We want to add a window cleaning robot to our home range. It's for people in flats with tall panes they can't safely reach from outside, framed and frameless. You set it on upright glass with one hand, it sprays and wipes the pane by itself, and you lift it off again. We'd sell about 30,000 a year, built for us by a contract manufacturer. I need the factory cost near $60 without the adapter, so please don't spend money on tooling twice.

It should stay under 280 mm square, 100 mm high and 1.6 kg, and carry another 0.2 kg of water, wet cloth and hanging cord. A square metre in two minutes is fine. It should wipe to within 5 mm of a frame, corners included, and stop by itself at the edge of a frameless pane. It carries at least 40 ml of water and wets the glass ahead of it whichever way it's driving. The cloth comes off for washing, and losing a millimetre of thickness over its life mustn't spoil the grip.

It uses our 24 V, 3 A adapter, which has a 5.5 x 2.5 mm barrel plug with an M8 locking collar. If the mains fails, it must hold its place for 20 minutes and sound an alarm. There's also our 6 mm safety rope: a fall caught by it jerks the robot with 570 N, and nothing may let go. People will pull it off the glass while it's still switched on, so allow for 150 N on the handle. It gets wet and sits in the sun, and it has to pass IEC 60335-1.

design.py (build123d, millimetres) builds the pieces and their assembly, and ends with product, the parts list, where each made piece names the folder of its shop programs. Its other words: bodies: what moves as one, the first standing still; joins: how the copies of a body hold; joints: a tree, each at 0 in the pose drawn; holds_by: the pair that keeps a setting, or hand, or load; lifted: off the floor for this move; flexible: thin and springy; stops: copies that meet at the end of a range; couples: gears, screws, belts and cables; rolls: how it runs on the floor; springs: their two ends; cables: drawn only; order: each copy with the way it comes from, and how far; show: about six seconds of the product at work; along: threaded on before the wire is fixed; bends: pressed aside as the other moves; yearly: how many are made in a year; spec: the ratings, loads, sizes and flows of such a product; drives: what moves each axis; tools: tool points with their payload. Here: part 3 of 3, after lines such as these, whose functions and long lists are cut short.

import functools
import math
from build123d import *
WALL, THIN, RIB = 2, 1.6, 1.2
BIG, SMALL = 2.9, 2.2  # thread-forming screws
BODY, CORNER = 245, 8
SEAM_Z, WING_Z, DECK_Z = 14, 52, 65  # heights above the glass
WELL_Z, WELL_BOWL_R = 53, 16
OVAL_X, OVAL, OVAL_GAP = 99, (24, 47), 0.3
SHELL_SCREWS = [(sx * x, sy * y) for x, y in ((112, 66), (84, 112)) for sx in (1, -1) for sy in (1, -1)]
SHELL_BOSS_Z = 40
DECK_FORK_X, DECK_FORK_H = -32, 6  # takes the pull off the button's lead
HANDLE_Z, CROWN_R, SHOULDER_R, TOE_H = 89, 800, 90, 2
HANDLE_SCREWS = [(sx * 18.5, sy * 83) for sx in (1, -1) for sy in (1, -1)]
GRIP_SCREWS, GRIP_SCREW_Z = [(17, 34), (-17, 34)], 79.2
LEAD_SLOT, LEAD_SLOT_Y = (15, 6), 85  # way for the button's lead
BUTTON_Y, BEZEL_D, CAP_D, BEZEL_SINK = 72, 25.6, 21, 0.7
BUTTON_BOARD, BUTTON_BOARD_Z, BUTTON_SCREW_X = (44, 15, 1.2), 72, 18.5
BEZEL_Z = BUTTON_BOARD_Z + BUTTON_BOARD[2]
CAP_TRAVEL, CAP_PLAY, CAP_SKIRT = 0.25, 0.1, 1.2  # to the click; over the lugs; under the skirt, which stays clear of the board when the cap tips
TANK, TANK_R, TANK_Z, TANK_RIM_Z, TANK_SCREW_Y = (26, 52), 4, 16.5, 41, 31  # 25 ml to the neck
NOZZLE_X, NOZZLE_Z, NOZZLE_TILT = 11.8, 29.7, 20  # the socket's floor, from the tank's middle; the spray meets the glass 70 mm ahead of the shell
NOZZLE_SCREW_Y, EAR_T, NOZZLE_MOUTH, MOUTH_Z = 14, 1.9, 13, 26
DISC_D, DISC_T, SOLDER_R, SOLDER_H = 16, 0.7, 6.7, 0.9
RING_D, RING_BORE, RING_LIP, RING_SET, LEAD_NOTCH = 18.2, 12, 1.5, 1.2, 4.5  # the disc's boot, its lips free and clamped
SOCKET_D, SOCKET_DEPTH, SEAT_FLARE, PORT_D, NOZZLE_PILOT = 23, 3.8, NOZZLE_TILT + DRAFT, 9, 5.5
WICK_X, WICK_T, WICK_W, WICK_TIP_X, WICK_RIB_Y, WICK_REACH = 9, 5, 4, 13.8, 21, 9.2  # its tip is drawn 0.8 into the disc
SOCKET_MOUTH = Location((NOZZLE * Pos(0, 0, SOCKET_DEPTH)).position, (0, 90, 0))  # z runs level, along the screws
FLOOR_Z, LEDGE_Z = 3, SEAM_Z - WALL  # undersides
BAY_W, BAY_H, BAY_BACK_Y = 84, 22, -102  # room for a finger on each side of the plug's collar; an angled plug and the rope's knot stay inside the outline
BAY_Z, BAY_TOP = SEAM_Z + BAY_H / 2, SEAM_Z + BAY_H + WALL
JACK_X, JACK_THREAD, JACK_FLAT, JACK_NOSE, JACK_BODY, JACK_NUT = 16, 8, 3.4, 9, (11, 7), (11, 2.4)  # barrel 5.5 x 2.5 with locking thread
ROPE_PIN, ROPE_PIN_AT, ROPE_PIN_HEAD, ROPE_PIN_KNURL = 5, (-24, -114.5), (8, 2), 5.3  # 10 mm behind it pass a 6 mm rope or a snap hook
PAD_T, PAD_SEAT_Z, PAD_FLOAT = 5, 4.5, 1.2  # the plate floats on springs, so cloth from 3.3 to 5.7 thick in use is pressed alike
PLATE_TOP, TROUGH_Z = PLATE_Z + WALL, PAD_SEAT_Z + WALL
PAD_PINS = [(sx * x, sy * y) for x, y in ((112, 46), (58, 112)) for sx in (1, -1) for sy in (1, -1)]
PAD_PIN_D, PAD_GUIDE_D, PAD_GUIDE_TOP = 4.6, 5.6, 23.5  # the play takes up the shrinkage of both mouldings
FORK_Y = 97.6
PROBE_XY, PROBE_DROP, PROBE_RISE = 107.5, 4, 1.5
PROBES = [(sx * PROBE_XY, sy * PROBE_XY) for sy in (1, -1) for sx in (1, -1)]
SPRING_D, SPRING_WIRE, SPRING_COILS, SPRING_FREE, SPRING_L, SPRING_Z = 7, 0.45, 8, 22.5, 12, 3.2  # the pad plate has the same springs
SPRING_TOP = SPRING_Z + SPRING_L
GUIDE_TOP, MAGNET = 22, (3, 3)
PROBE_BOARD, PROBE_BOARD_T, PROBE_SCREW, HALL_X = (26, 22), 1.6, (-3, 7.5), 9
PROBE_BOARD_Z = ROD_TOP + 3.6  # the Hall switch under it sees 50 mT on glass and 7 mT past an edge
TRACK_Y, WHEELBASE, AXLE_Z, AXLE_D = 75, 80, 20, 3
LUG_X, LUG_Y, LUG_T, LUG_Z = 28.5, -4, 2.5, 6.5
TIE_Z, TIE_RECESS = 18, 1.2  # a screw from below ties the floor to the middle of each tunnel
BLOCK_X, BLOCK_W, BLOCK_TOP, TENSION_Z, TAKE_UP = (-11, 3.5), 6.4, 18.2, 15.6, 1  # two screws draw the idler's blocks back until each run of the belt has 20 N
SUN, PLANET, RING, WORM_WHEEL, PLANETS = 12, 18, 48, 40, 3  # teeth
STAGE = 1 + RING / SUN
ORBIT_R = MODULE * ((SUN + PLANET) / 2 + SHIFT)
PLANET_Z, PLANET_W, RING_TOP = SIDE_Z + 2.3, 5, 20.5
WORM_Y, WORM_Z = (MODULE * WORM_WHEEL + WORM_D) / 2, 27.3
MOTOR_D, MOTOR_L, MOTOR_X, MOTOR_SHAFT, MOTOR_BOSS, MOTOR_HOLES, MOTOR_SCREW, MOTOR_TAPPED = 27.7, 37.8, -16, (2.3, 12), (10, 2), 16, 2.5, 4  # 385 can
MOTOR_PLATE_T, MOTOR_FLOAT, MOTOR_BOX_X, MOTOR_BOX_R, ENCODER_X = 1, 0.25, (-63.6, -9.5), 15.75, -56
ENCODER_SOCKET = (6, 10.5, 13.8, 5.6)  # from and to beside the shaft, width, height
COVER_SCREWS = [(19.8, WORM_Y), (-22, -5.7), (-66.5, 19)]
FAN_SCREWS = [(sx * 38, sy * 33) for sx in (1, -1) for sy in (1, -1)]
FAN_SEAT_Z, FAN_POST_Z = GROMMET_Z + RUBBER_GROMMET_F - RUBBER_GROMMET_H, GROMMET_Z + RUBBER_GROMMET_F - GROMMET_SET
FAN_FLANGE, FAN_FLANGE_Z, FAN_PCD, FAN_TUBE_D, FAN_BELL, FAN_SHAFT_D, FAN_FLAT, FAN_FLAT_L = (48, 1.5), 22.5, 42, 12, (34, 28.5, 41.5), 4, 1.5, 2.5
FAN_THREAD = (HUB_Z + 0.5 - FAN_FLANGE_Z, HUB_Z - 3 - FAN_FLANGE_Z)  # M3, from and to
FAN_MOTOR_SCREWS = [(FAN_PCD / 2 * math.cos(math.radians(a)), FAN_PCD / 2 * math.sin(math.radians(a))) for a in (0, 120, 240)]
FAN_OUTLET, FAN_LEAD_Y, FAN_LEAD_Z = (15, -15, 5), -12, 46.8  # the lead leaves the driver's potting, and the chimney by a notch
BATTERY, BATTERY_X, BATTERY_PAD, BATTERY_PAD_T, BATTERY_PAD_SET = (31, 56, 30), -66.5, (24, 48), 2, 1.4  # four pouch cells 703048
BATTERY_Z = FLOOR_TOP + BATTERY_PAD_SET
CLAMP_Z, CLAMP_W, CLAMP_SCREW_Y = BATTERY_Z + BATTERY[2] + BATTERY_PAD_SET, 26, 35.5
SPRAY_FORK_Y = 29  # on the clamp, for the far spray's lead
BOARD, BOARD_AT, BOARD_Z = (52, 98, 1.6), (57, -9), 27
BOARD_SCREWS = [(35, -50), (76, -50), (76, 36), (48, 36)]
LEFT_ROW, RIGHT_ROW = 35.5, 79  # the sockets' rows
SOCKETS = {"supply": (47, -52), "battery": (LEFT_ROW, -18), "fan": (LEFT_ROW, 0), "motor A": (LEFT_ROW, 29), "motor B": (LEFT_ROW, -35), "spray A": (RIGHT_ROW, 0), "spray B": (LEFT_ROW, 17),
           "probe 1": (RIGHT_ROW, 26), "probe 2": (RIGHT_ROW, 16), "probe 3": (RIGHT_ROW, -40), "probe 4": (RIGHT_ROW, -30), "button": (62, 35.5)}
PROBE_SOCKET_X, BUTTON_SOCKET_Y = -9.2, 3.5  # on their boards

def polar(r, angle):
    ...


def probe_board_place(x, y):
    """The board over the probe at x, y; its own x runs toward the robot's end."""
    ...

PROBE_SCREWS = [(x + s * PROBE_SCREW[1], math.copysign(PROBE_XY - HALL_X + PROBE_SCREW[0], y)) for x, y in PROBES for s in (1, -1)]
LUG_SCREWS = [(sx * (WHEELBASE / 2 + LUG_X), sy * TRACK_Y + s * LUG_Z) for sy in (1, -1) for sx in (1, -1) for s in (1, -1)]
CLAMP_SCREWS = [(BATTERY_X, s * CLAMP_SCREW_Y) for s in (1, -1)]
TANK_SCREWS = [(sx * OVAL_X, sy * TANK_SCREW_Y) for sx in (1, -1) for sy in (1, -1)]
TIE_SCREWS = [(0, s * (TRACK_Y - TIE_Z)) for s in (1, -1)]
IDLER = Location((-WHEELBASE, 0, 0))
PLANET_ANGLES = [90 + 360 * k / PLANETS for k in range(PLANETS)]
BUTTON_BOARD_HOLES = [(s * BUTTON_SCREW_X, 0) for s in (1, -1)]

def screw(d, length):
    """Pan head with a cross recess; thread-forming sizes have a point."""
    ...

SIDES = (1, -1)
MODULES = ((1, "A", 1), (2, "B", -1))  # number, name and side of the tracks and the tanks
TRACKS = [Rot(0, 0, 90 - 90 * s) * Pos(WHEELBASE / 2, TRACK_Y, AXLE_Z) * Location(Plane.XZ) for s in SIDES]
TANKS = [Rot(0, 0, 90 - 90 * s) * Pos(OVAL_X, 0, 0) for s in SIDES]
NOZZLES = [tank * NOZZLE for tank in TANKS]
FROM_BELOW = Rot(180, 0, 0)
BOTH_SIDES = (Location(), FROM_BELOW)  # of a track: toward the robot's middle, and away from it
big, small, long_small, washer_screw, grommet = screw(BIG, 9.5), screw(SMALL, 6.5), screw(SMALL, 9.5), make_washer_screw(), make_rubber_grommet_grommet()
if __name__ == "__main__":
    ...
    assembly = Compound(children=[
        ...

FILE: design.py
        *[place * IDLER * side * Location((BLOCK_X[0] - TAKE_UP - THIN - 0.08, 0, TENSION_Z), (0, -90, 0)) * long_small for place in TRACKS for side in BOTH_SIDES],  # Tension screw
        *[Pos(x, y, FLOOR_Z + TIE_RECESS) * FROM_BELOW * long_small for x, y in TIE_SCREWS],  # Tie screw
        *[place * Pos(x, y, WORM_Z + THIN) * small for place in TRACKS for x, y in COVER_SCREWS],  # Cover screw
        *[Pos(x, y, AXLE_Z + LUG_Y + LUG_T - 0.04) * big for x, y in LUG_SCREWS],  # Lug screw
        *[Pos(x, y, FAN_FLANGE_Z + FAN_FLANGE[1]) * small for x, y in FAN_MOTOR_SCREWS],  # Fan motor screw
        *[Pos(x, y, FAN_POST_Z) * washer_screw for x, y in FAN_SCREWS],  # Fan screw
        *[Pos(x, y, PROBE_BOARD_Z + PROBE_BOARD_T) * small for x, y in PROBE_SCREWS],  # Probe board screw
        *[Pos(x, y, BOARD_Z + BOARD[2]) * big for x, y in BOARD_SCREWS],  # Board screw
        *[Pos(x, y, CLAMP_Z + WALL) * big for x, y in CLAMP_SCREWS],  # Clamp screw
        *[place * SOCKET_MOUTH * Pos(0, s * NOZZLE_SCREW_Y, EAR_T) * small for place in TANKS for s in SIDES],  # Nozzle screw
        *[Pos(x, y, TANK_RIM_Z) * big for x, y in TANK_SCREWS],  # Tank screw
        *[Pos(x, BUTTON_Y, BUTTON_BOARD_Z) * FROM_BELOW * long_small for x, _ in BUTTON_BOARD_HOLES],  # Button screw
        *[Pos(x, y, GRIP_SCREW_Z) * FROM_BELOW * small for x, y in GRIP_SCREWS],  # Grip screw
        *[Pos(x, y, DECK_Z - WALL) * FROM_BELOW * screw(BIG, 13) for x, y in HANDLE_SCREWS],  # Handle screw
        *[Pos(x, y, SHELL_BOSS_Z - WALL) * FROM_BELOW * big for x, y in SHELL_SCREWS],  # Shell screw
        *[Pos(x, y, PAD_GUIDE_TOP + PAD_FLOAT) * washer_screw for x, y in PAD_PINS],  # Plate screw
    ])


# ---------------------------------------------------------------- leads

POWER_WIRE, FAN_WIRE, FINE_WIRE = 1.6, 1.3, 0.8  # over the insulation
PLUG_Z = {series: BOARD_Z + BOARD[2] + height for series, height in (("VH", 11), ("XH", 7), ("PH", 6))}
VH_PITCH, SH_MOUTH, SH_AXIS = 3.96, 2.6, 1.5
LANE_Z, HIGH_LANE_Z, MOTOR_LANE_Y, PACK_LANE_Y, SPRAY_LANE_Y, PACK_LEAD_X = 44, 46.5, 31.4, -30, 38.5, -55


def bent_way(radius, corners):
    """Points and directions along straight runs, with a round bend at each corner."""
    corners = [Vector(corner) for corner in corners]
    runs = [(end - start).normalized() for start, end in zip(corners, corners[1:])]
    way = [(corners[0], runs[0])]
    for corner, before, after in zip(corners[1:], runs, runs[1:]):
        half = math.radians(before.get_angle(after)) / 2
        reach, sag = radius * math.tan(half), radius * (1 / math.cos(half) - 1)
        way += [(corner - before * reach, before), (corner + (after - before).normalized() * sag, (before + after).normalized()), (corner + after * reach, after)]
    way.append((corners[-1], runs[-1]))
    return [stop for k, stop in enumerate(way) if k in (0, len(way) - 1) or min((stop[0] - way[j][0]).length for j in (k - 1, -1)) > 0.6]


def wire(d, colour, way):
    return {"d": d, "finish": f"{colour} plastic", "through": [["frame", [round(v, 2) for v in at], [round(v, 3) for v in run]] for at, run in way]}


def flat_lead(d, colours, first_step, last_step, *corners):
    """Wires side by side; their spacing changes for the last two corners."""
    steps = [Vector(first_step)] * (len(corners) - 2) + [Vector(last_step)] * 2
    return [wire(d, colour, bent_way(3.1 * d, [Vector(corner) + step * (k - (len(colours) - 1) / 2) for corner, step in zip(corners, steps)])) for k, colour in enumerate(colours)]


def round_lead(d, colours, *corners):
    """Wires bundled round one way."""
    ring = 0.52 * d / math.sin(math.pi / len(colours))
    way = bent_way(3.2 * d + ring + 0.2, corners)
    across, frames = Vector(1, 1, 1), []
    for at, run in way:
        across = (across - run * across.dot(run)).normalized()
        frames.append(Plane(at, across, run))
    return [wire(d, colour, [(frame.from_local_coords(polar(ring, 360 * k / len(colours))), frame.z_dir) for frame in frames]) for k, colour in enumerate(colours)]


def into(socket, series, z=LANE_Z):
    """The last two corners of a lead: over a socket of the main board, and down into it."""
    return (*SOCKETS[socket], z), (*SOCKETS[socket], PLUG_Z[series])


def motor_lead(k, name, side):
    plug = (TRACKS[k - 1] * Pos(ENCODER_X - ENCODER_SOCKET[3], WORM_Y, WORM_Z + sum(ENCODER_SOCKET[:2]) / 2)).position
    rise = plug.X - side * 4.5
    way = [(rise, MOTOR_LANE_Y, HIGH_LANE_Z - 1)] if side > 0 else [(rise, plug.Y, LANE_Z)]
    return round_lead(FINE_WIRE, ("red", "brown", "yellow", "green", "black", "white"), plug, (rise, plug.Y, plug.Z), *way, *into(f"motor {name}", "PH", way[0][2]))


def spray_lead(name, side):
    """Both are plugged in before the shell goes on. The far one lies in the clamp's fork, and then dips between chimney and motor, under the motor's lead."""
    x, z, fork_z = side * (OVAL_X + 15.2), HIGH_LANE_Z, CLAMP_Z + WALL + 4.6
    notch = [(NOZZLES[side < 0] * Pos(-r, 0, RING_SET + DISC_T + SOLDER_H)).position for r in (SOLDER_R, SOCKET_D / 2 + 1.5)]
    way = [(OVAL_X - 15, SPRAY_LANE_Y, z), (OVAL_X - 15, 8, z)] if side > 0 else [(-88, SPRAY_LANE_Y, z), (-77, SPRAY_FORK_Y, fork_z), (-55, SPRAY_FORK_Y, fork_z), (-47, SPRAY_FORK_Y, LANE_Z - 3.6), (24, SPRAY_FORK_Y, LANE_Z - 3.6), (30, 25, LANE_Z - 2)]
    return round_lead(FINE_WIRE, ("red", "black"), *notch, (x, 0, z), (x, SPRAY_LANE_Y, z), *way, *into(f"spray {name}", "PH", way[-1][2]))

def probe_lead(k, x, y):
    """The leads of the two far probes lie in the forks on the ledge."""
    side, plug = math.copysign(1, y), (probe_board_place(x, y) * Pos(PROBE_SOCKET_X - SH_MOUTH, 0, PROBE_BOARD_T + SH_AXIS)).position
    lane, lane_x, socket_y = (side * FORK_Y, SEAM_Z + 1.2), RIGHT_ROW - 4, SOCKETS[f"probe {k}"][1]
    way = [(RIGHT_ROW, side * 60, LANE_Z)] if x > 0 else [(-90, side * TRACK_Y, plug.Z), (-74, *lane), (74, *lane), (lane_x + 3, side * 80, LANE_Z), (lane_x, socket_y + side * 10, LANE_Z)]
    return round_lead(FINE_WIRE, ("red", "white", "black"), plug, (x, side * TRACK_Y, plug.Z), *way, *into(f"probe {k}", "PH"))


def all_leads():
    """The button's lead is the only one that joins shell and chassis; its loop lets the shell stand 120 mm off while it is plugged in."""
    tags_y, button_z, fork_z, loop_z = BAY_BACK_Y + WALL + JACK_BODY[1] + 2, BUTTON_BOARD_Z - SH_AXIS, DECK_Z - WALL - DECK_FORK_H + 1.4, HIGH_LANE_Z + 1
    pack_y, pack_z, (fan_x, fan_y, fan_z) = -BATTERY[1] / 2, BATTERY_Z + BATTERY[2] - 4, FAN_OUTLET
    return [
        *flat_lead(POWER_WIRE, ("black", "red"), (5, 0, 0), (VH_PITCH, 0, 0), (JACK_X, tags_y, BAY_Z + 1), (JACK_X, tags_y, LANE_Z + 7), (JACK_X + 6, -TRACK_Y, LANE_Z + 5), *into("supply", "VH", LANE_Z + 4)),
        *round_lead(POWER_WIRE, ("red", "yellow", "black"), (PACK_LEAD_X, pack_y, pack_z), (PACK_LEAD_X, pack_y - 7, pack_z), (-41, pack_y - 7, pack_z),
                    (-38, PACK_LANE_Y, LANE_Z - 1), (26, PACK_LANE_Y, LANE_Z - 1), *into("battery", "XH", LANE_Z - 1)),
        *round_lead(FAN_WIRE, ("red", "black", "blue", "yellow"), (fan_x, fan_y, FAN_FLANGE_Z + fan_z), (fan_x + 3.5, FAN_LEAD_Y, FAN_LEAD_Z), (31, FAN_LEAD_Y, FAN_LEAD_Z), *into("fan", "XH", FAN_LEAD_Z)),
        *[core for k, name, side in MODULES for core in motor_lead(k, name, side) + spray_lead(name, side)],
        *[core for k, (x, y) in enumerate(PROBES, 1) for core in probe_lead(k, x, y)],
        *round_lead(FINE_WIRE, ("red", "white", "orange", "blue", "black"), (0, BUTTON_Y + BUTTON_SOCKET_Y + SH_MOUTH, button_z), (0, LEAD_SLOT_Y, button_z), (0, LEAD_SLOT_Y, fork_z),
                    (-55, LEAD_SLOT_Y, fork_z), (-55, TRACK_Y, loop_z), (SOCKETS["button"][0], TRACK_Y, loop_z), *into("button", "PH", loop_z)),
    ]


# ---------------------------------------------------------------- product

BLACK, RED, INSIDE, WHITE = "#2c2c2e plastic", "#a30b24 plastic", "#3a3a3c plastic", "white plastic"
ABOVE, BELOW = [0, 0, 1], [0, 0, -1]
MOTOR = "brushed DC motor 385, 24 V 6 W, 7500 rpm at 8 mN m, with Hall encoder"
FAN_MOTOR = "brushless fan motor 12 to 24 V 55 W, 1900 rpm a volt, 20000 rpm at 20 mN m, with potted speed-regulating driver, lead and two sealed ball bearings"
TACT = "tactile switch 6 x 6 x 5, surface mount, 5.2 N"
SOCKET = "locking DC barrel socket, panel 5.5 x 2.5, M8 with a flat, 24 V 5 A"
ATOMISER = "ultrasonic mesh atomiser disc 16 mm, 108 kHz 2 W, with silicone boot and leads"
GREASE = "silicone grease with PTFE, NLGI 2"


def made(name, material, finish, **more):
    return {name: {"folder": name.lower().replace(" ", "_"), "material": material, "finish": finish, **more}}


def copies(name, first, last=None):
    """Copies 1 to first, or first to last."""
    return [f"{name}-{k}" for k in (range(first, last + 1) if last else range(1, first + 1))]


def put(names, way=None, travel=20, **more):
    step = {"put": [names] if isinstance(names, str) else names, **more}
    return {**step, "from": way, "travel": travel} if way else step


def xyz(place, x=0, y=0, z=0):
    return [round(v, 3) for v in (place * Pos(x, y, z)).position]


def track_steps(k, name, side):
    """Axles, planets and worm are greased as they go in. The tension screws are set last, while the module is still in hand, until the open run of the belt sounds 110 Hz when plucked."""
    inward, outward_, ahead, behind = [0, -side, 0], [0, side, 0], [side, 0, 0], [-side, 0, 0]
    motor = [put([f"Track motor-{k}", f"Track rotor-{k}"]), put(f"Motor plate-{k}", ahead, 20), put(copies("Motor screw", 2 * k - 1, 2 * k), ahead), put(f"Worm-{k}", ahead),
             put([f"Worm bearing-{k}", f"Worm bearing ring-{k}"], ahead, 8), put(f"Worm clip-{k}", inward, 6)]
    wheels = [{"group": f"{wheel} {name}", "steps": [put(f"{wheel}-{k}"), put(f"Wheel cover-{4 * k - i}", outward_, 8)]} for wheel, i in (("Drive wheel", 1), ("Idler", 0))]
    return {"group": f"track {name}", "steps": [
        put(f"Outer track shell-{k}"), put(f"Axle block-{2 * k}", inward, 25), put([f"Drive axle-{k}", f"Idler axle-{k}"], inward, grease=GREASE),
        *[step for wheel in wheels for step in (wheel, put(f"@{wheel['group']}", inward, 50))],
        put(f"Belt-{k}", inward, 50), put(copies("Wheel cover", 4 * k - 3, 4 * k - 2), inward, 30), put(f"Axle block-{2 * k - 1}", inward, 10), put(f"Inner track shell-{k}", inward, 40),
        put(copies("Track shell screw", 2 * k - 1, 2 * k), outward_, 25), put(f"Carrier-{k}", inward, 36, grease=GREASE), put(copies("Planet", 3 * k - 2, 3 * k), inward, grease=GREASE),
        put(f"Separator-{k}", inward), put(f"Worm wheel-{k}", inward, 22), {"group": f"motor {name}", "steps": motor}, put(f"@motor {name}", inward, 22, grease=GREASE),
        put(f"Motor cover-{k}", inward), put(copies("Cover screw", 3 * k - 2, 3 * k), inward), put(copies("Tension screw", 2 * k - 1, 2 * k), behind, 12)]}


def tank_steps(k, name, side):
    ahead, up = polar(1, -NOZZLE_TILT)
    out, swing = [side * ahead, 0, up], {"at": xyz(TANKS[k - 1], WICK_X, 0, NOZZLE_Z + WICK_T / 2), "axis": [0, side, 0], "angle": 60}
    return {"group": f"tank {name}", "steps": [
        put(f"Tank-{k}"), put(f"Wick-{k}", turn=swing, path=[[-4 * side, 0, 0], [0, 0, 20]]),
        {"group": f"lid {name}", "steps": [put(f"Tank lid-{k}"), put(f"Plug-{k}", ABOVE, 18)]}, put(f"@lid {name}", ABOVE),
        put([f"Piezo disc-{k}", f"Disc ring-{k}"], out, 10), put(f"Nozzle retainer-{k}", out, 10), put(copies("Nozzle screw", 2 * k - 1, 2 * k), [side, 0, 0], 12)]}


def track_joints(k, name, side):
    place, axis = TRACKS[k - 1], [0, 1, 0]
    hinge = lambda joint, on, at, way=axis: {"name": joint, "type": "hinge", "on": on, "moves": joint, "at": at, "axis": way}
    return [hinge(f"track {name}", "frame", xyz(place)), hinge(f"idler {name}", "frame", xyz(place, -WHEELBASE)), hinge(f"sun {name}", "frame", xyz(place, 0, 0, WORM_Z)),
            *[hinge(f"planet {name}{i + 1}", f"track {name}", xyz(place, *polar(ORBIT_R, a), PLANET_Z + PLANET_W / 2)) for i, a in enumerate(PLANET_ANGLES)],
            hinge(f"motor {name}", "frame", xyz(place, MOTOR_X, WORM_Y, WORM_Z), [-1, 0, 0])]


def track_couples(k, name, side):
    return [{"follows": f"sun {name}", "drive": f"track {name}", "ratio": STAGE, "between": [f"Worm wheel-{k}", f"Planet-{3 * k - 2}"], "planet": True},
            {"follows": f"motor {name}", "drive": f"sun {name}", "ratio": WORM_WHEEL, "between": [f"Worm-{k}", f"Worm wheel-{k}"]},
            {"follows": f"idler {name}", "drive": f"track {name}", "between": [f"Idler-{k}", f"Drive wheel-{k}"], "belt": f"Belt-{k}"},
            *[{"follows": f"planet {name}{i + 1}", "drive": f"track {name}", "ratio": -RING / PLANET, "between": [f"Planet-{3 * k - 2 + i}", f"Inner track shell-{k}"], "planet": True} for i in range(PLANETS)]]


product = {
    "name": "Window cleaning robot",
    "yearly": 30000,
    "pieces": {
        **made("Chassis", "PC-ABS V0", BLACK), **made("Top shell", "PC-ABS V0", BLACK),
        **made("Handle frame", "PC-ABS", RED), **made("Long cover", "ABS", RED), **made("Short cover", "ABS", RED),
        **made("Button bezel", "ABS", "#4a0510 plastic"), **made("Button cap", "PC", RED),
        **made("Tank", "PC-ABS V0", "#242426 plastic"), **made("Tank lid", "PC-ABS V0", "#242426 plastic"), **made("Plug", "silicone", "#303032 rubber"),
        **made("Wick", "felt", "white felt"), **made("Nozzle retainer", "ABS", BLACK),
        **made("Outer track shell", "PC-ABS", "grey plastic"), **made("Inner track shell", "PC-ABS", "grey plastic"), **made("Motor cover", "PC-ABS", "grey plastic"),
        **made("Axle block", "PC-ABS", "grey plastic"),
        **made("Drive wheel", "acetal (POM)", WHITE), **made("Idler", "acetal (POM)", WHITE), **made("Wheel cover", "acetal (POM)", WHITE),
        **made("Carrier", "PA6-GF30", INSIDE), **made("Planet", "acetal (POM)", WHITE), **made("Separator", "acetal (POM)", WHITE),
        **made("Worm wheel", "acetal (POM)", WHITE), **made("Worm", "brass C360", "brass"), **made("Motor plate", "galvanised steel DX51D", "zinc steel"),
        **made("Fan housing", "PC-ABS V0", "grey plastic"),
        **made("Impeller", "PBT-GF30", WHITE), **made("Impeller shroud", "PBT-GF30", WHITE),
        **made("Probe", "acetal (POM)", WHITE), **made("Probe spring", "stainless steel 304", "stainless steel"), **made("Pad spring", "stainless steel 304", "stainless steel", folder="probe_spring"),
        **made("Battery clamp", "PC-ABS V0", "grey plastic"), **made("Rope pin", "stainless steel 304", "stainless steel"),
        **made("Pad plate", "ABS", "#8e9092 plastic"), **made("Pad", "fabric", "#b4b5b8 fabric"), **made("Pad seal", "rubber EPDM", "black rubber", flexible=True),
        **made("Chimney gasket", "foam", "black foam"), **made("Track gasket", "foam", "black foam"), **made("Fan gasket", "foam", "black foam"), **made("Battery pad", "foam", "black foam"),
        **made("Main board", "FR4", "green"), **made("Button board", "FR4", "green"), **made("Probe board", "FR4", "green"),
        "Belt": {"bought": "timing belt T5 275, 18 wide, steel cords, with a grooved 1 mm rubber tread", "material": "rubber", "finish": "#55585c rubber", "flexible": True},
        "Track motor": {"bought": MOTOR, "material": "steel", "finish": "zinc steel", "grams": 75,
                        "threads": [{"male": False, "d": MOTOR_SCREW, "pitch": 0.45, "from": [s * MOTOR_HOLES / 2, 0, 0], "to": [s * MOTOR_HOLES / 2, 0, -MOTOR_TAPPED]} for s in SIDES]},
        "Track rotor": {"bought": MOTOR, "material": "steel", "finish": "steel", "grams": 3},
        "Worm bearing": {"bought": "BEARING 683"}, "Worm bearing ring": {"bought": "BEARING 683"}, "Worm clip": {"bought": "DIN6799 1.9", "flexible": True},
        "Fan grommet": {"bought": "rubber grommet for a 6 mm hole, 6 x 4, 1.5 mm panel", "material": "rubber", "finish": "black rubber", "grams": 0.23, "flexible": True},
        "Fan motor": {"bought": FAN_MOTOR, "material": "copper on silicon steel", "finish": "copper", "grams": 55},
        "Fan rotor": {"bought": FAN_MOTOR, "material": "steel", "finish": "zinc steel", "grams": 35,
                      "threads": [{"male": True, "d": 3, "pitch": 0.5, "from": [0, 0, FAN_THREAD[0]], "to": [0, 0, FAN_THREAD[1]]}]},
        "Impeller nut": {"bought": "ISO4032 M3"},  # set with thread locker
        "Battery": {"bought": "lithium polymer pack 4S, 14.8 V 1000 mAh, with protection board, balancer and thermistor", "material": "lithium cell", "finish": "blue plastic", "grams": 104},
        "Piezo disc": {"bought": ATOMISER, "material": "stainless steel", "finish": "stainless steel", "grams": 0.7},
        "Disc ring": {"bought": ATOMISER, "material": "silicone", "finish": "white rubber", "grams": 0.5},
        "Probe magnet": {"bought": "MAGNET 3x3"},  # NdFeB N35, south pole up
        "Button switch": {"bought": TACT, "material": "pa6", "finish": "black plastic", "grams": 0.25},
        "Button plunger": {"bought": TACT, "material": "pom", "finish": "grey plastic", "grams": 0.03},
        "Supply socket": {"bought": SOCKET, "material": "brass", "finish": "nickel", "grams": 5, "threads": [{"male": True, "d": JACK_THREAD, "pitch": 0.75, "from": [0, 0, 0], "to": [0, 0, JACK_NOSE]}]},
        "Socket nut": {"bought": "panel nut M8 x 0.75, 11 across flats", "material": "brass", "finish": "nickel", "grams": 1, "threads": [{"male": False, "d": JACK_THREAD, "pitch": 0.75, "from": [0, 0, 0], "to": [0, 0, JACK_NUT[1]]}]},
        "Sensor tube": {"bought": "silicone tube 5 x 8", "material": "silicone", "finish": "white rubber", "grams": 0.6},
        "Pad tape": {"bought": "hook-and-loop tape 10 x 120, self-adhesive hooks and sew-on loops, 2.5 thick when mated", "material": "nylon fabric", "finish": "white fabric", "grams": 0.8},
        "Drive axle": {"bought": "ISO2338 3x50", "material": "stainless steel"}, "Idler axle": {"bought": "ISO2338 3x30", "material": "stainless steel"},  # 50 lies beyond the standard's lengths
        "Probe clip": {"bought": "DIN6799 3.2", "flexible": True}, "Rope pin clip": {"bought": "DIN6799 4", "flexible": True},
        "Motor screw": {"bought": "ISO7045 M2.5x4"},  # with a locking patch
        "Handle screw": {"bought": "TAPPING 2.9x13"},
        **{f"{name} screw": {"bought": "TAPPING 2.2x9.5"} for name in ("Button", "Tension", "Tie")},
        **{f"{name} screw": {"bought": "thread-forming screw 2.2 x 6.5 with an 8 mm washer head", "material": "steel", "finish": "zinc steel",
                             "threads": [{"male": True, "d": SMALL, "pitch": -1, "from": [0, 0, 0], "to": [0, 0, -6.5]}]} for name in ("Fan", "Plate")},
        **{f"{name} screw": {"bought": "TAPPING 2.9x9.5"} for name in ("Track shell", "Lug", "Board", "Clamp", "Tank", "Shell")},
        **{f"{name} screw": {"bought": "TAPPING 2.2x6.5"} for name in ("Cover", "Fan motor", "Probe board", "Nozzle", "Grip")},
    },
    "bodies": {
        "frame": ["Chassis-1"],
        **{body: names for k, name, _ in MODULES for body, names in {
            f"track {name}": [f"Drive wheel-{k}", f"Wheel cover-{4 * k - 3}", f"Wheel cover-{4 * k - 1}", f"Carrier-{k}"], f"idler {name}": [f"Idler-{k}", f"Wheel cover-{4 * k - 2}", f"Wheel cover-{4 * k}"],
            f"sun {name}": [f"Worm wheel-{k}"], f"motor {name}": [f"Track rotor-{k}", f"Worm-{k}", f"Worm bearing ring-{k}", f"Worm clip-{k}"],
            **{f"planet {name}{i + 1}": [f"Planet-{3 * k - 2 + i}"] for i in range(PLANETS)}}.items()},
        "fan": ["Fan rotor-1", "Impeller-1", "Impeller shroud-1", "Impeller nut-1"],
        **{f"probe {k}": [f"Probe-{k}", f"Probe clip-{k}", f"Probe magnet-{k}"] for k in (1, 2, 3, 4)},
        "pad": ["Pad plate-1", "Pad seal-1", "Pad-1", *copies("Pad tape", 4), *copies("Plate screw", 8)],
        "button": ["Button cap-1", "Button plunger-1"],
    },
    "joins": [
        *[join for k in (1, 2) for join in (
            [f"Worm-{k}", f"Track rotor-{k}", "press"], [f"Worm clip-{k}", f"Worm-{k}", "snap"], [f"Track gasket-{k}", "Chassis-1", "glue"],
            *[[f"Wheel cover-{4 * k - i}", f"{'Drive wheel' if i % 2 else 'Idler'}-{k}", "press"] for i in range(4)],  # light fits; it is the shell, 0.5 away, that keeps the covers in
            [f"Plug-{k}", f"Tank lid-{k}", "press"])],  # the stopper is pulled out for filling, and the stud stays in
        ["Tank lid-1", "Tank-1", "weld"], ["Tank lid-2", "Tank-2", "weld"], ["Impeller shroud-1", "Impeller-1", "weld"],  # ultrasonic
        ["Fan gasket-1", "Chassis-1", "glue"], ["Chimney gasket-1", "Top shell-1", "glue"],
        ["Battery pad-1", "Chassis-1", "glue"], ["Battery pad-2", "Battery clamp-1", "glue"], ["Sensor tube-1", "Chassis-1", "press"],
        ["Button switch-1", "Button board-1", "solder"], ["Pad seal-1", "Pad plate-1", "glue"], ["Rope pin-1", "Chassis-1", "press"], ["Rope pin clip-1", "Rope pin-1", "snap"],
        *[join for k in (1, 2, 3, 4) for join in (
            [f"Probe magnet-{k}", f"Probe-{k}", "press"], [f"Probe clip-{k}", f"Probe-{k}", "snap"],
            [f"Pad tape-{k}", "Pad plate-1", "glue"], [f"Pad tape-{k}", "Pad-1", "sew"])],
    ],
    "joints": [
        *[joint for module in MODULES for joint in track_joints(*module)],
        {"name": "fan", "type": "hinge", "on": "frame", "moves": "fan", "at": [0, 0, FAN_FLANGE_Z], "axis": ABOVE},
        # At work a probe drops because it passes the pane's edge, while the robot stays on the glass
        *[{"name": f"probe {k}", "type": "slide", "on": "frame", "moves": f"probe {k}", "at": [x, y, GUIDE_TOP], "axis": BELOW, "range": [-PROBE_RISE, PROBE_DROP], "lifted": True} for k, (x, y) in enumerate(PROBES, 1)],
        {"name": "pad", "type": "slide", "on": "frame", "moves": "pad", "at": [0, 0, PLATE_TOP], "axis": BELOW, "range": [-PAD_FLOAT, PAD_FLOAT], "lifted": True},
        {"name": "button", "type": "slide", "on": "frame", "moves": "button", "at": [0, BUTTON_Y, BEZEL_Z], "axis": BELOW, "range": [0, CAP_TRAVEL], "holds_by": ["Button switch-1", "Button plunger-1"]},
    ],
    "stops": [
        *[stop for k in (1, 2, 3, 4) for stop in (
            {"joint": f"probe {k}", "at": PROBE_DROP, "between": [f"Probe clip-{k}", "Chassis-1"]}, {"joint": f"probe {k}", "at": -PROBE_RISE, "between": [f"Probe-{k}", "Chassis-1"]})],
        {"joint": "pad", "at": PAD_FLOAT, "between": ["Plate screw-1", "Chassis-1"]}, {"joint": "pad", "at": -PAD_FLOAT, "between": ["Pad plate-1", "Chassis-1"]},
    ],
    "couples": [couple for module in MODULES for couple in track_couples(*module)],
    "springs": [{"copy": f"Probe spring-{k}", "from": [f"probe {k}", [x, y, SPRING_Z]], "to": ["frame", [x, y, SPRING_TOP]]} for k, (x, y) in enumerate(PROBES, 1)]
    + [{"copy": f"Pad spring-{k}", "from": ["pad", [x, y, PLATE_TOP]], "to": ["frame", [x, y, PLATE_TOP + SPRING_L]]} for k, (x, y) in enumerate(PAD_PINS, 1)],
    "bends": [["Pad seal-1", "Chassis-1"]],
    "rolls": {"along": [1, 0, 0], "wheels": [[f"track {name}", f"Drive wheel-{k}"] for k, name, _ in MODULES]},  # it runs on its belts, on upright glass, and turns by their difference
    # 3.3 kPa on the 0.04 m2 inside the seal press the robot on with 132 N. The pad's springs and seal take 15 N of that and the probes 7 N, which leaves 110 N on the belts.
    # 8 mN m x 200 x 0.4 efficiency, greased, gives 0.64 N m, and the driver limits it at 1 N m. The encoders hold the motors at 6400 rpm.
    "drives": [
        *[{"joint": f"track {name}", "by": [f"Track motor-{k}", f"Track rotor-{k}"], "rated": 0.6, "peak": 1, "speed": 192} for k, name, _ in MODULES],
        {"joint": "fan", "by": ["Fan motor-1", "Fan rotor-1"], "rated": 0.02, "peak": 0.025, "speed": 120000},
    ],
    "tools": [{"on": "Pad-1", "at": [0, 0, 0], "payload_kg": 0.2}],  # it carries no load but its water and the hanging cord and rope
    # Rails
    #   24 V, 3 A: adapter, locking socket, two 22 AWG wires, J1 (10 A), 5 A fuse. It feeds the tracks, the sprays and the charger, so these stop with the mains.
    #     On glass it gives 1.8 A, and 2.5 A with both tracks at their limit. The controller reads the three shunts and keeps the sum under 3 A: the fan has its
    #     2.3 to 2.9 A only while air leaks in, and then the tracks wait. The charger takes 0.25 A, only at rest. Adapter, cord, rope and remote control are left out
    #   VM, 24 V or 14.8 V, 3 A: from the 24 V rail or from the pack (J2, two 22 AWG wires and the thermistor's, 5 A fuse), by two diodes. It feeds the fan, which is
    #     wound to reach its 20000 rpm from 12.5 V, so the suction stays the same on the pack: 28 W, for 20 minutes at least.
    #   5 V, 0.35 A: step-down converter on VM, for the buzzer.  3.3 V, 0.1 A: regulator on 5 V, for controller, radio and sensors.
    # Loads and inputs
    #   Track motors A and B: a DRV8870 each, limited at 0.59 A; six-core leads to J4 and J5, which carry their Hall encoders too. The worms hold, so there are no brakes.
    #   Fan, 1.2 A on glass and 2.9 A at most: driver on the motor; four-core lead to J3, with speed setting and speed signal.
    #   Spray discs A and B, 0.05 A: a transistor and a coil each; two wires to J6 and J7.
    #   Hall switches of the probes 1 to 4: controller inputs with pull-ups; three-core leads to J8 to J11.
    #   Button and its lamps: five-core lead through the handle's foot to J12. A press stops tracks and sprays; only a long press stops the fan.
    #   Pressure sensor and gyroscope: on the main board.
    "cables": all_leads(),
    "order": [
        put("Chassis-1"), put("Supply socket-1", [0, 1, 0], 12), put("Socket nut-1", [0, -1, 0]), put("Rope pin-1", ABOVE, 25), put("Rope pin clip-1", [0, -1, 0], 12),
        put(copies("Probe spring", 4), BELOW), put(copies("Probe", 4), BELOW, 30), put(["Probe clip-1", "Probe clip-3"], [-1, 0, 0], 8), put(["Probe clip-2", "Probe clip-4"], [1, 0, 0], 8),
        put(copies("Probe magnet", 4), ABOVE, 8), put(copies("Probe board", 4), ABOVE), put(copies("Probe board screw", 8), ABOVE, 10),
        put(copies("Pad spring", 8), BELOW), {"group": "pad plate", "steps": [put("Pad plate-1"), put("Pad seal-1", ABOVE, 8)]}, put("@pad plate", BELOW, 25), put(copies("Plate screw", 8), ABOVE, 10),
        put([*copies("Track gasket", 2), "Fan gasket-1", "Battery pad-1"], ABOVE, 40),
        {"group": "fan", "steps": [
            put("Fan housing-1"), put(copies("Fan grommet", 4), BELOW, 8), put(["Fan motor-1", "Fan rotor-1"], ABOVE, 45), put(copies("Fan motor screw", 3), ABOVE, 35),
            {"group": "impeller", "steps": [put("Impeller-1"), put("Impeller shroud-1", BELOW, 5)]}, put("@impeller", BELOW),
            put("Impeller nut-1", BELOW, 10, then="run on its motor and balanced to G6.3, 0.06 g mm, by trimming the shroud's rim")]},
        put("@fan", ABOVE, 40), put(copies("Fan screw", 4), ABOVE, 40),
        *[step for module in MODULES for step in (track_steps(*module), put(f"@track {module[1]}", ABOVE, 45))],
        put(copies("Lug screw", 8), ABOVE, 40), put(copies("Tie screw", 2), BELOW, 12),
        put("Sensor tube-1", ABOVE), put("Main board-1", ABOVE, 25), put(copies("Board screw", 4), ABOVE),
        put("Battery-1", ABOVE, 35), {"group": "battery clamp", "steps": [put("Battery clamp-1"), put("Battery pad-2", BELOW, 5)]}, put("@battery clamp", ABOVE), put(copies("Clamp screw", 2), ABOVE),
        *[step for module in MODULES for step in (tank_steps(*module), put(f"@tank {module[1]}", ABOVE, 30))], put(copies("Tank screw", 4), ABOVE),
        {"group": "top", "steps": [
            put("Top shell-1"), put("Chimney gasket-1", BELOW, 40),
            {"group": "grip", "steps": [put("Long cover-1"), put("Handle frame-1", BELOW, 25), put(copies("Grip screw", 2), BELOW)]}, put("@grip", ABOVE),
            {"group": "button", "steps": [
                put("Short cover-1"), put("Button bezel-1", BELOW, 25), put("Button cap-1", BELOW, 25),
                {"group": "button board", "steps": [put("Button board-1"), put(["Button switch-1", "Button plunger-1"], ABOVE, 5)]}, put("@button board", BELOW), put(copies("Button screw", 2), BELOW)]},
            put("@button", ABOVE, 25), put(copies("Handle screw", 4), BELOW, 25)]},
        put("@top", ABOVE, 45), put(copies("Shell screw", 8), BELOW, 45),
        {"group": "pad", "steps": [put("Pad-1"), put(copies("Pad tape", 4), ABOVE, 5)]}, put("@pad", BELOW, 10),
    ],
    "show": [
        {"move": {"button": CAP_TRAVEL}, "seconds": 0.3}, {"light": True, "move": {"button": 0, "fan": -720}, "seconds": 0.7},
        {"move": {"roll": 160, "fan": -4320}, "seconds": 2.5, "steady": True}, {"move": {"roll": 0, "fan": -7920}, "seconds": 2.5, "steady": True},
    ],
    "spec": {"size": [BODY, BODY, HANDLE_Z], "grams": 1440,
             "volts": 24, "watts": 72,
             # the rope catching a fall; a hand pulling the robot off the glass; the vacuum on the floor
             "loads": [{"on": "Rope pin-1", "newtons": 570, "way": [0, -1, 0], "at": [*ROPE_PIN_AT, BAY_Z]},
                       {"on": "Long cover-1", "newtons": 150, "way": ABOVE, "at": [0, 0, HANDLE_Z]}, {"on": "Chassis-1", "newtons": 132, "way": BELOW}],
             # The air passes the inlet's grille, the impeller, the spiral, the chimney and the shell's slots
             "flows": [{"of": "air", "bar": 0.033, "in": [0, 0, FLOOR_Z + 0.5], "out": [0, 0, WELL_Z - 0.5]}]},
}
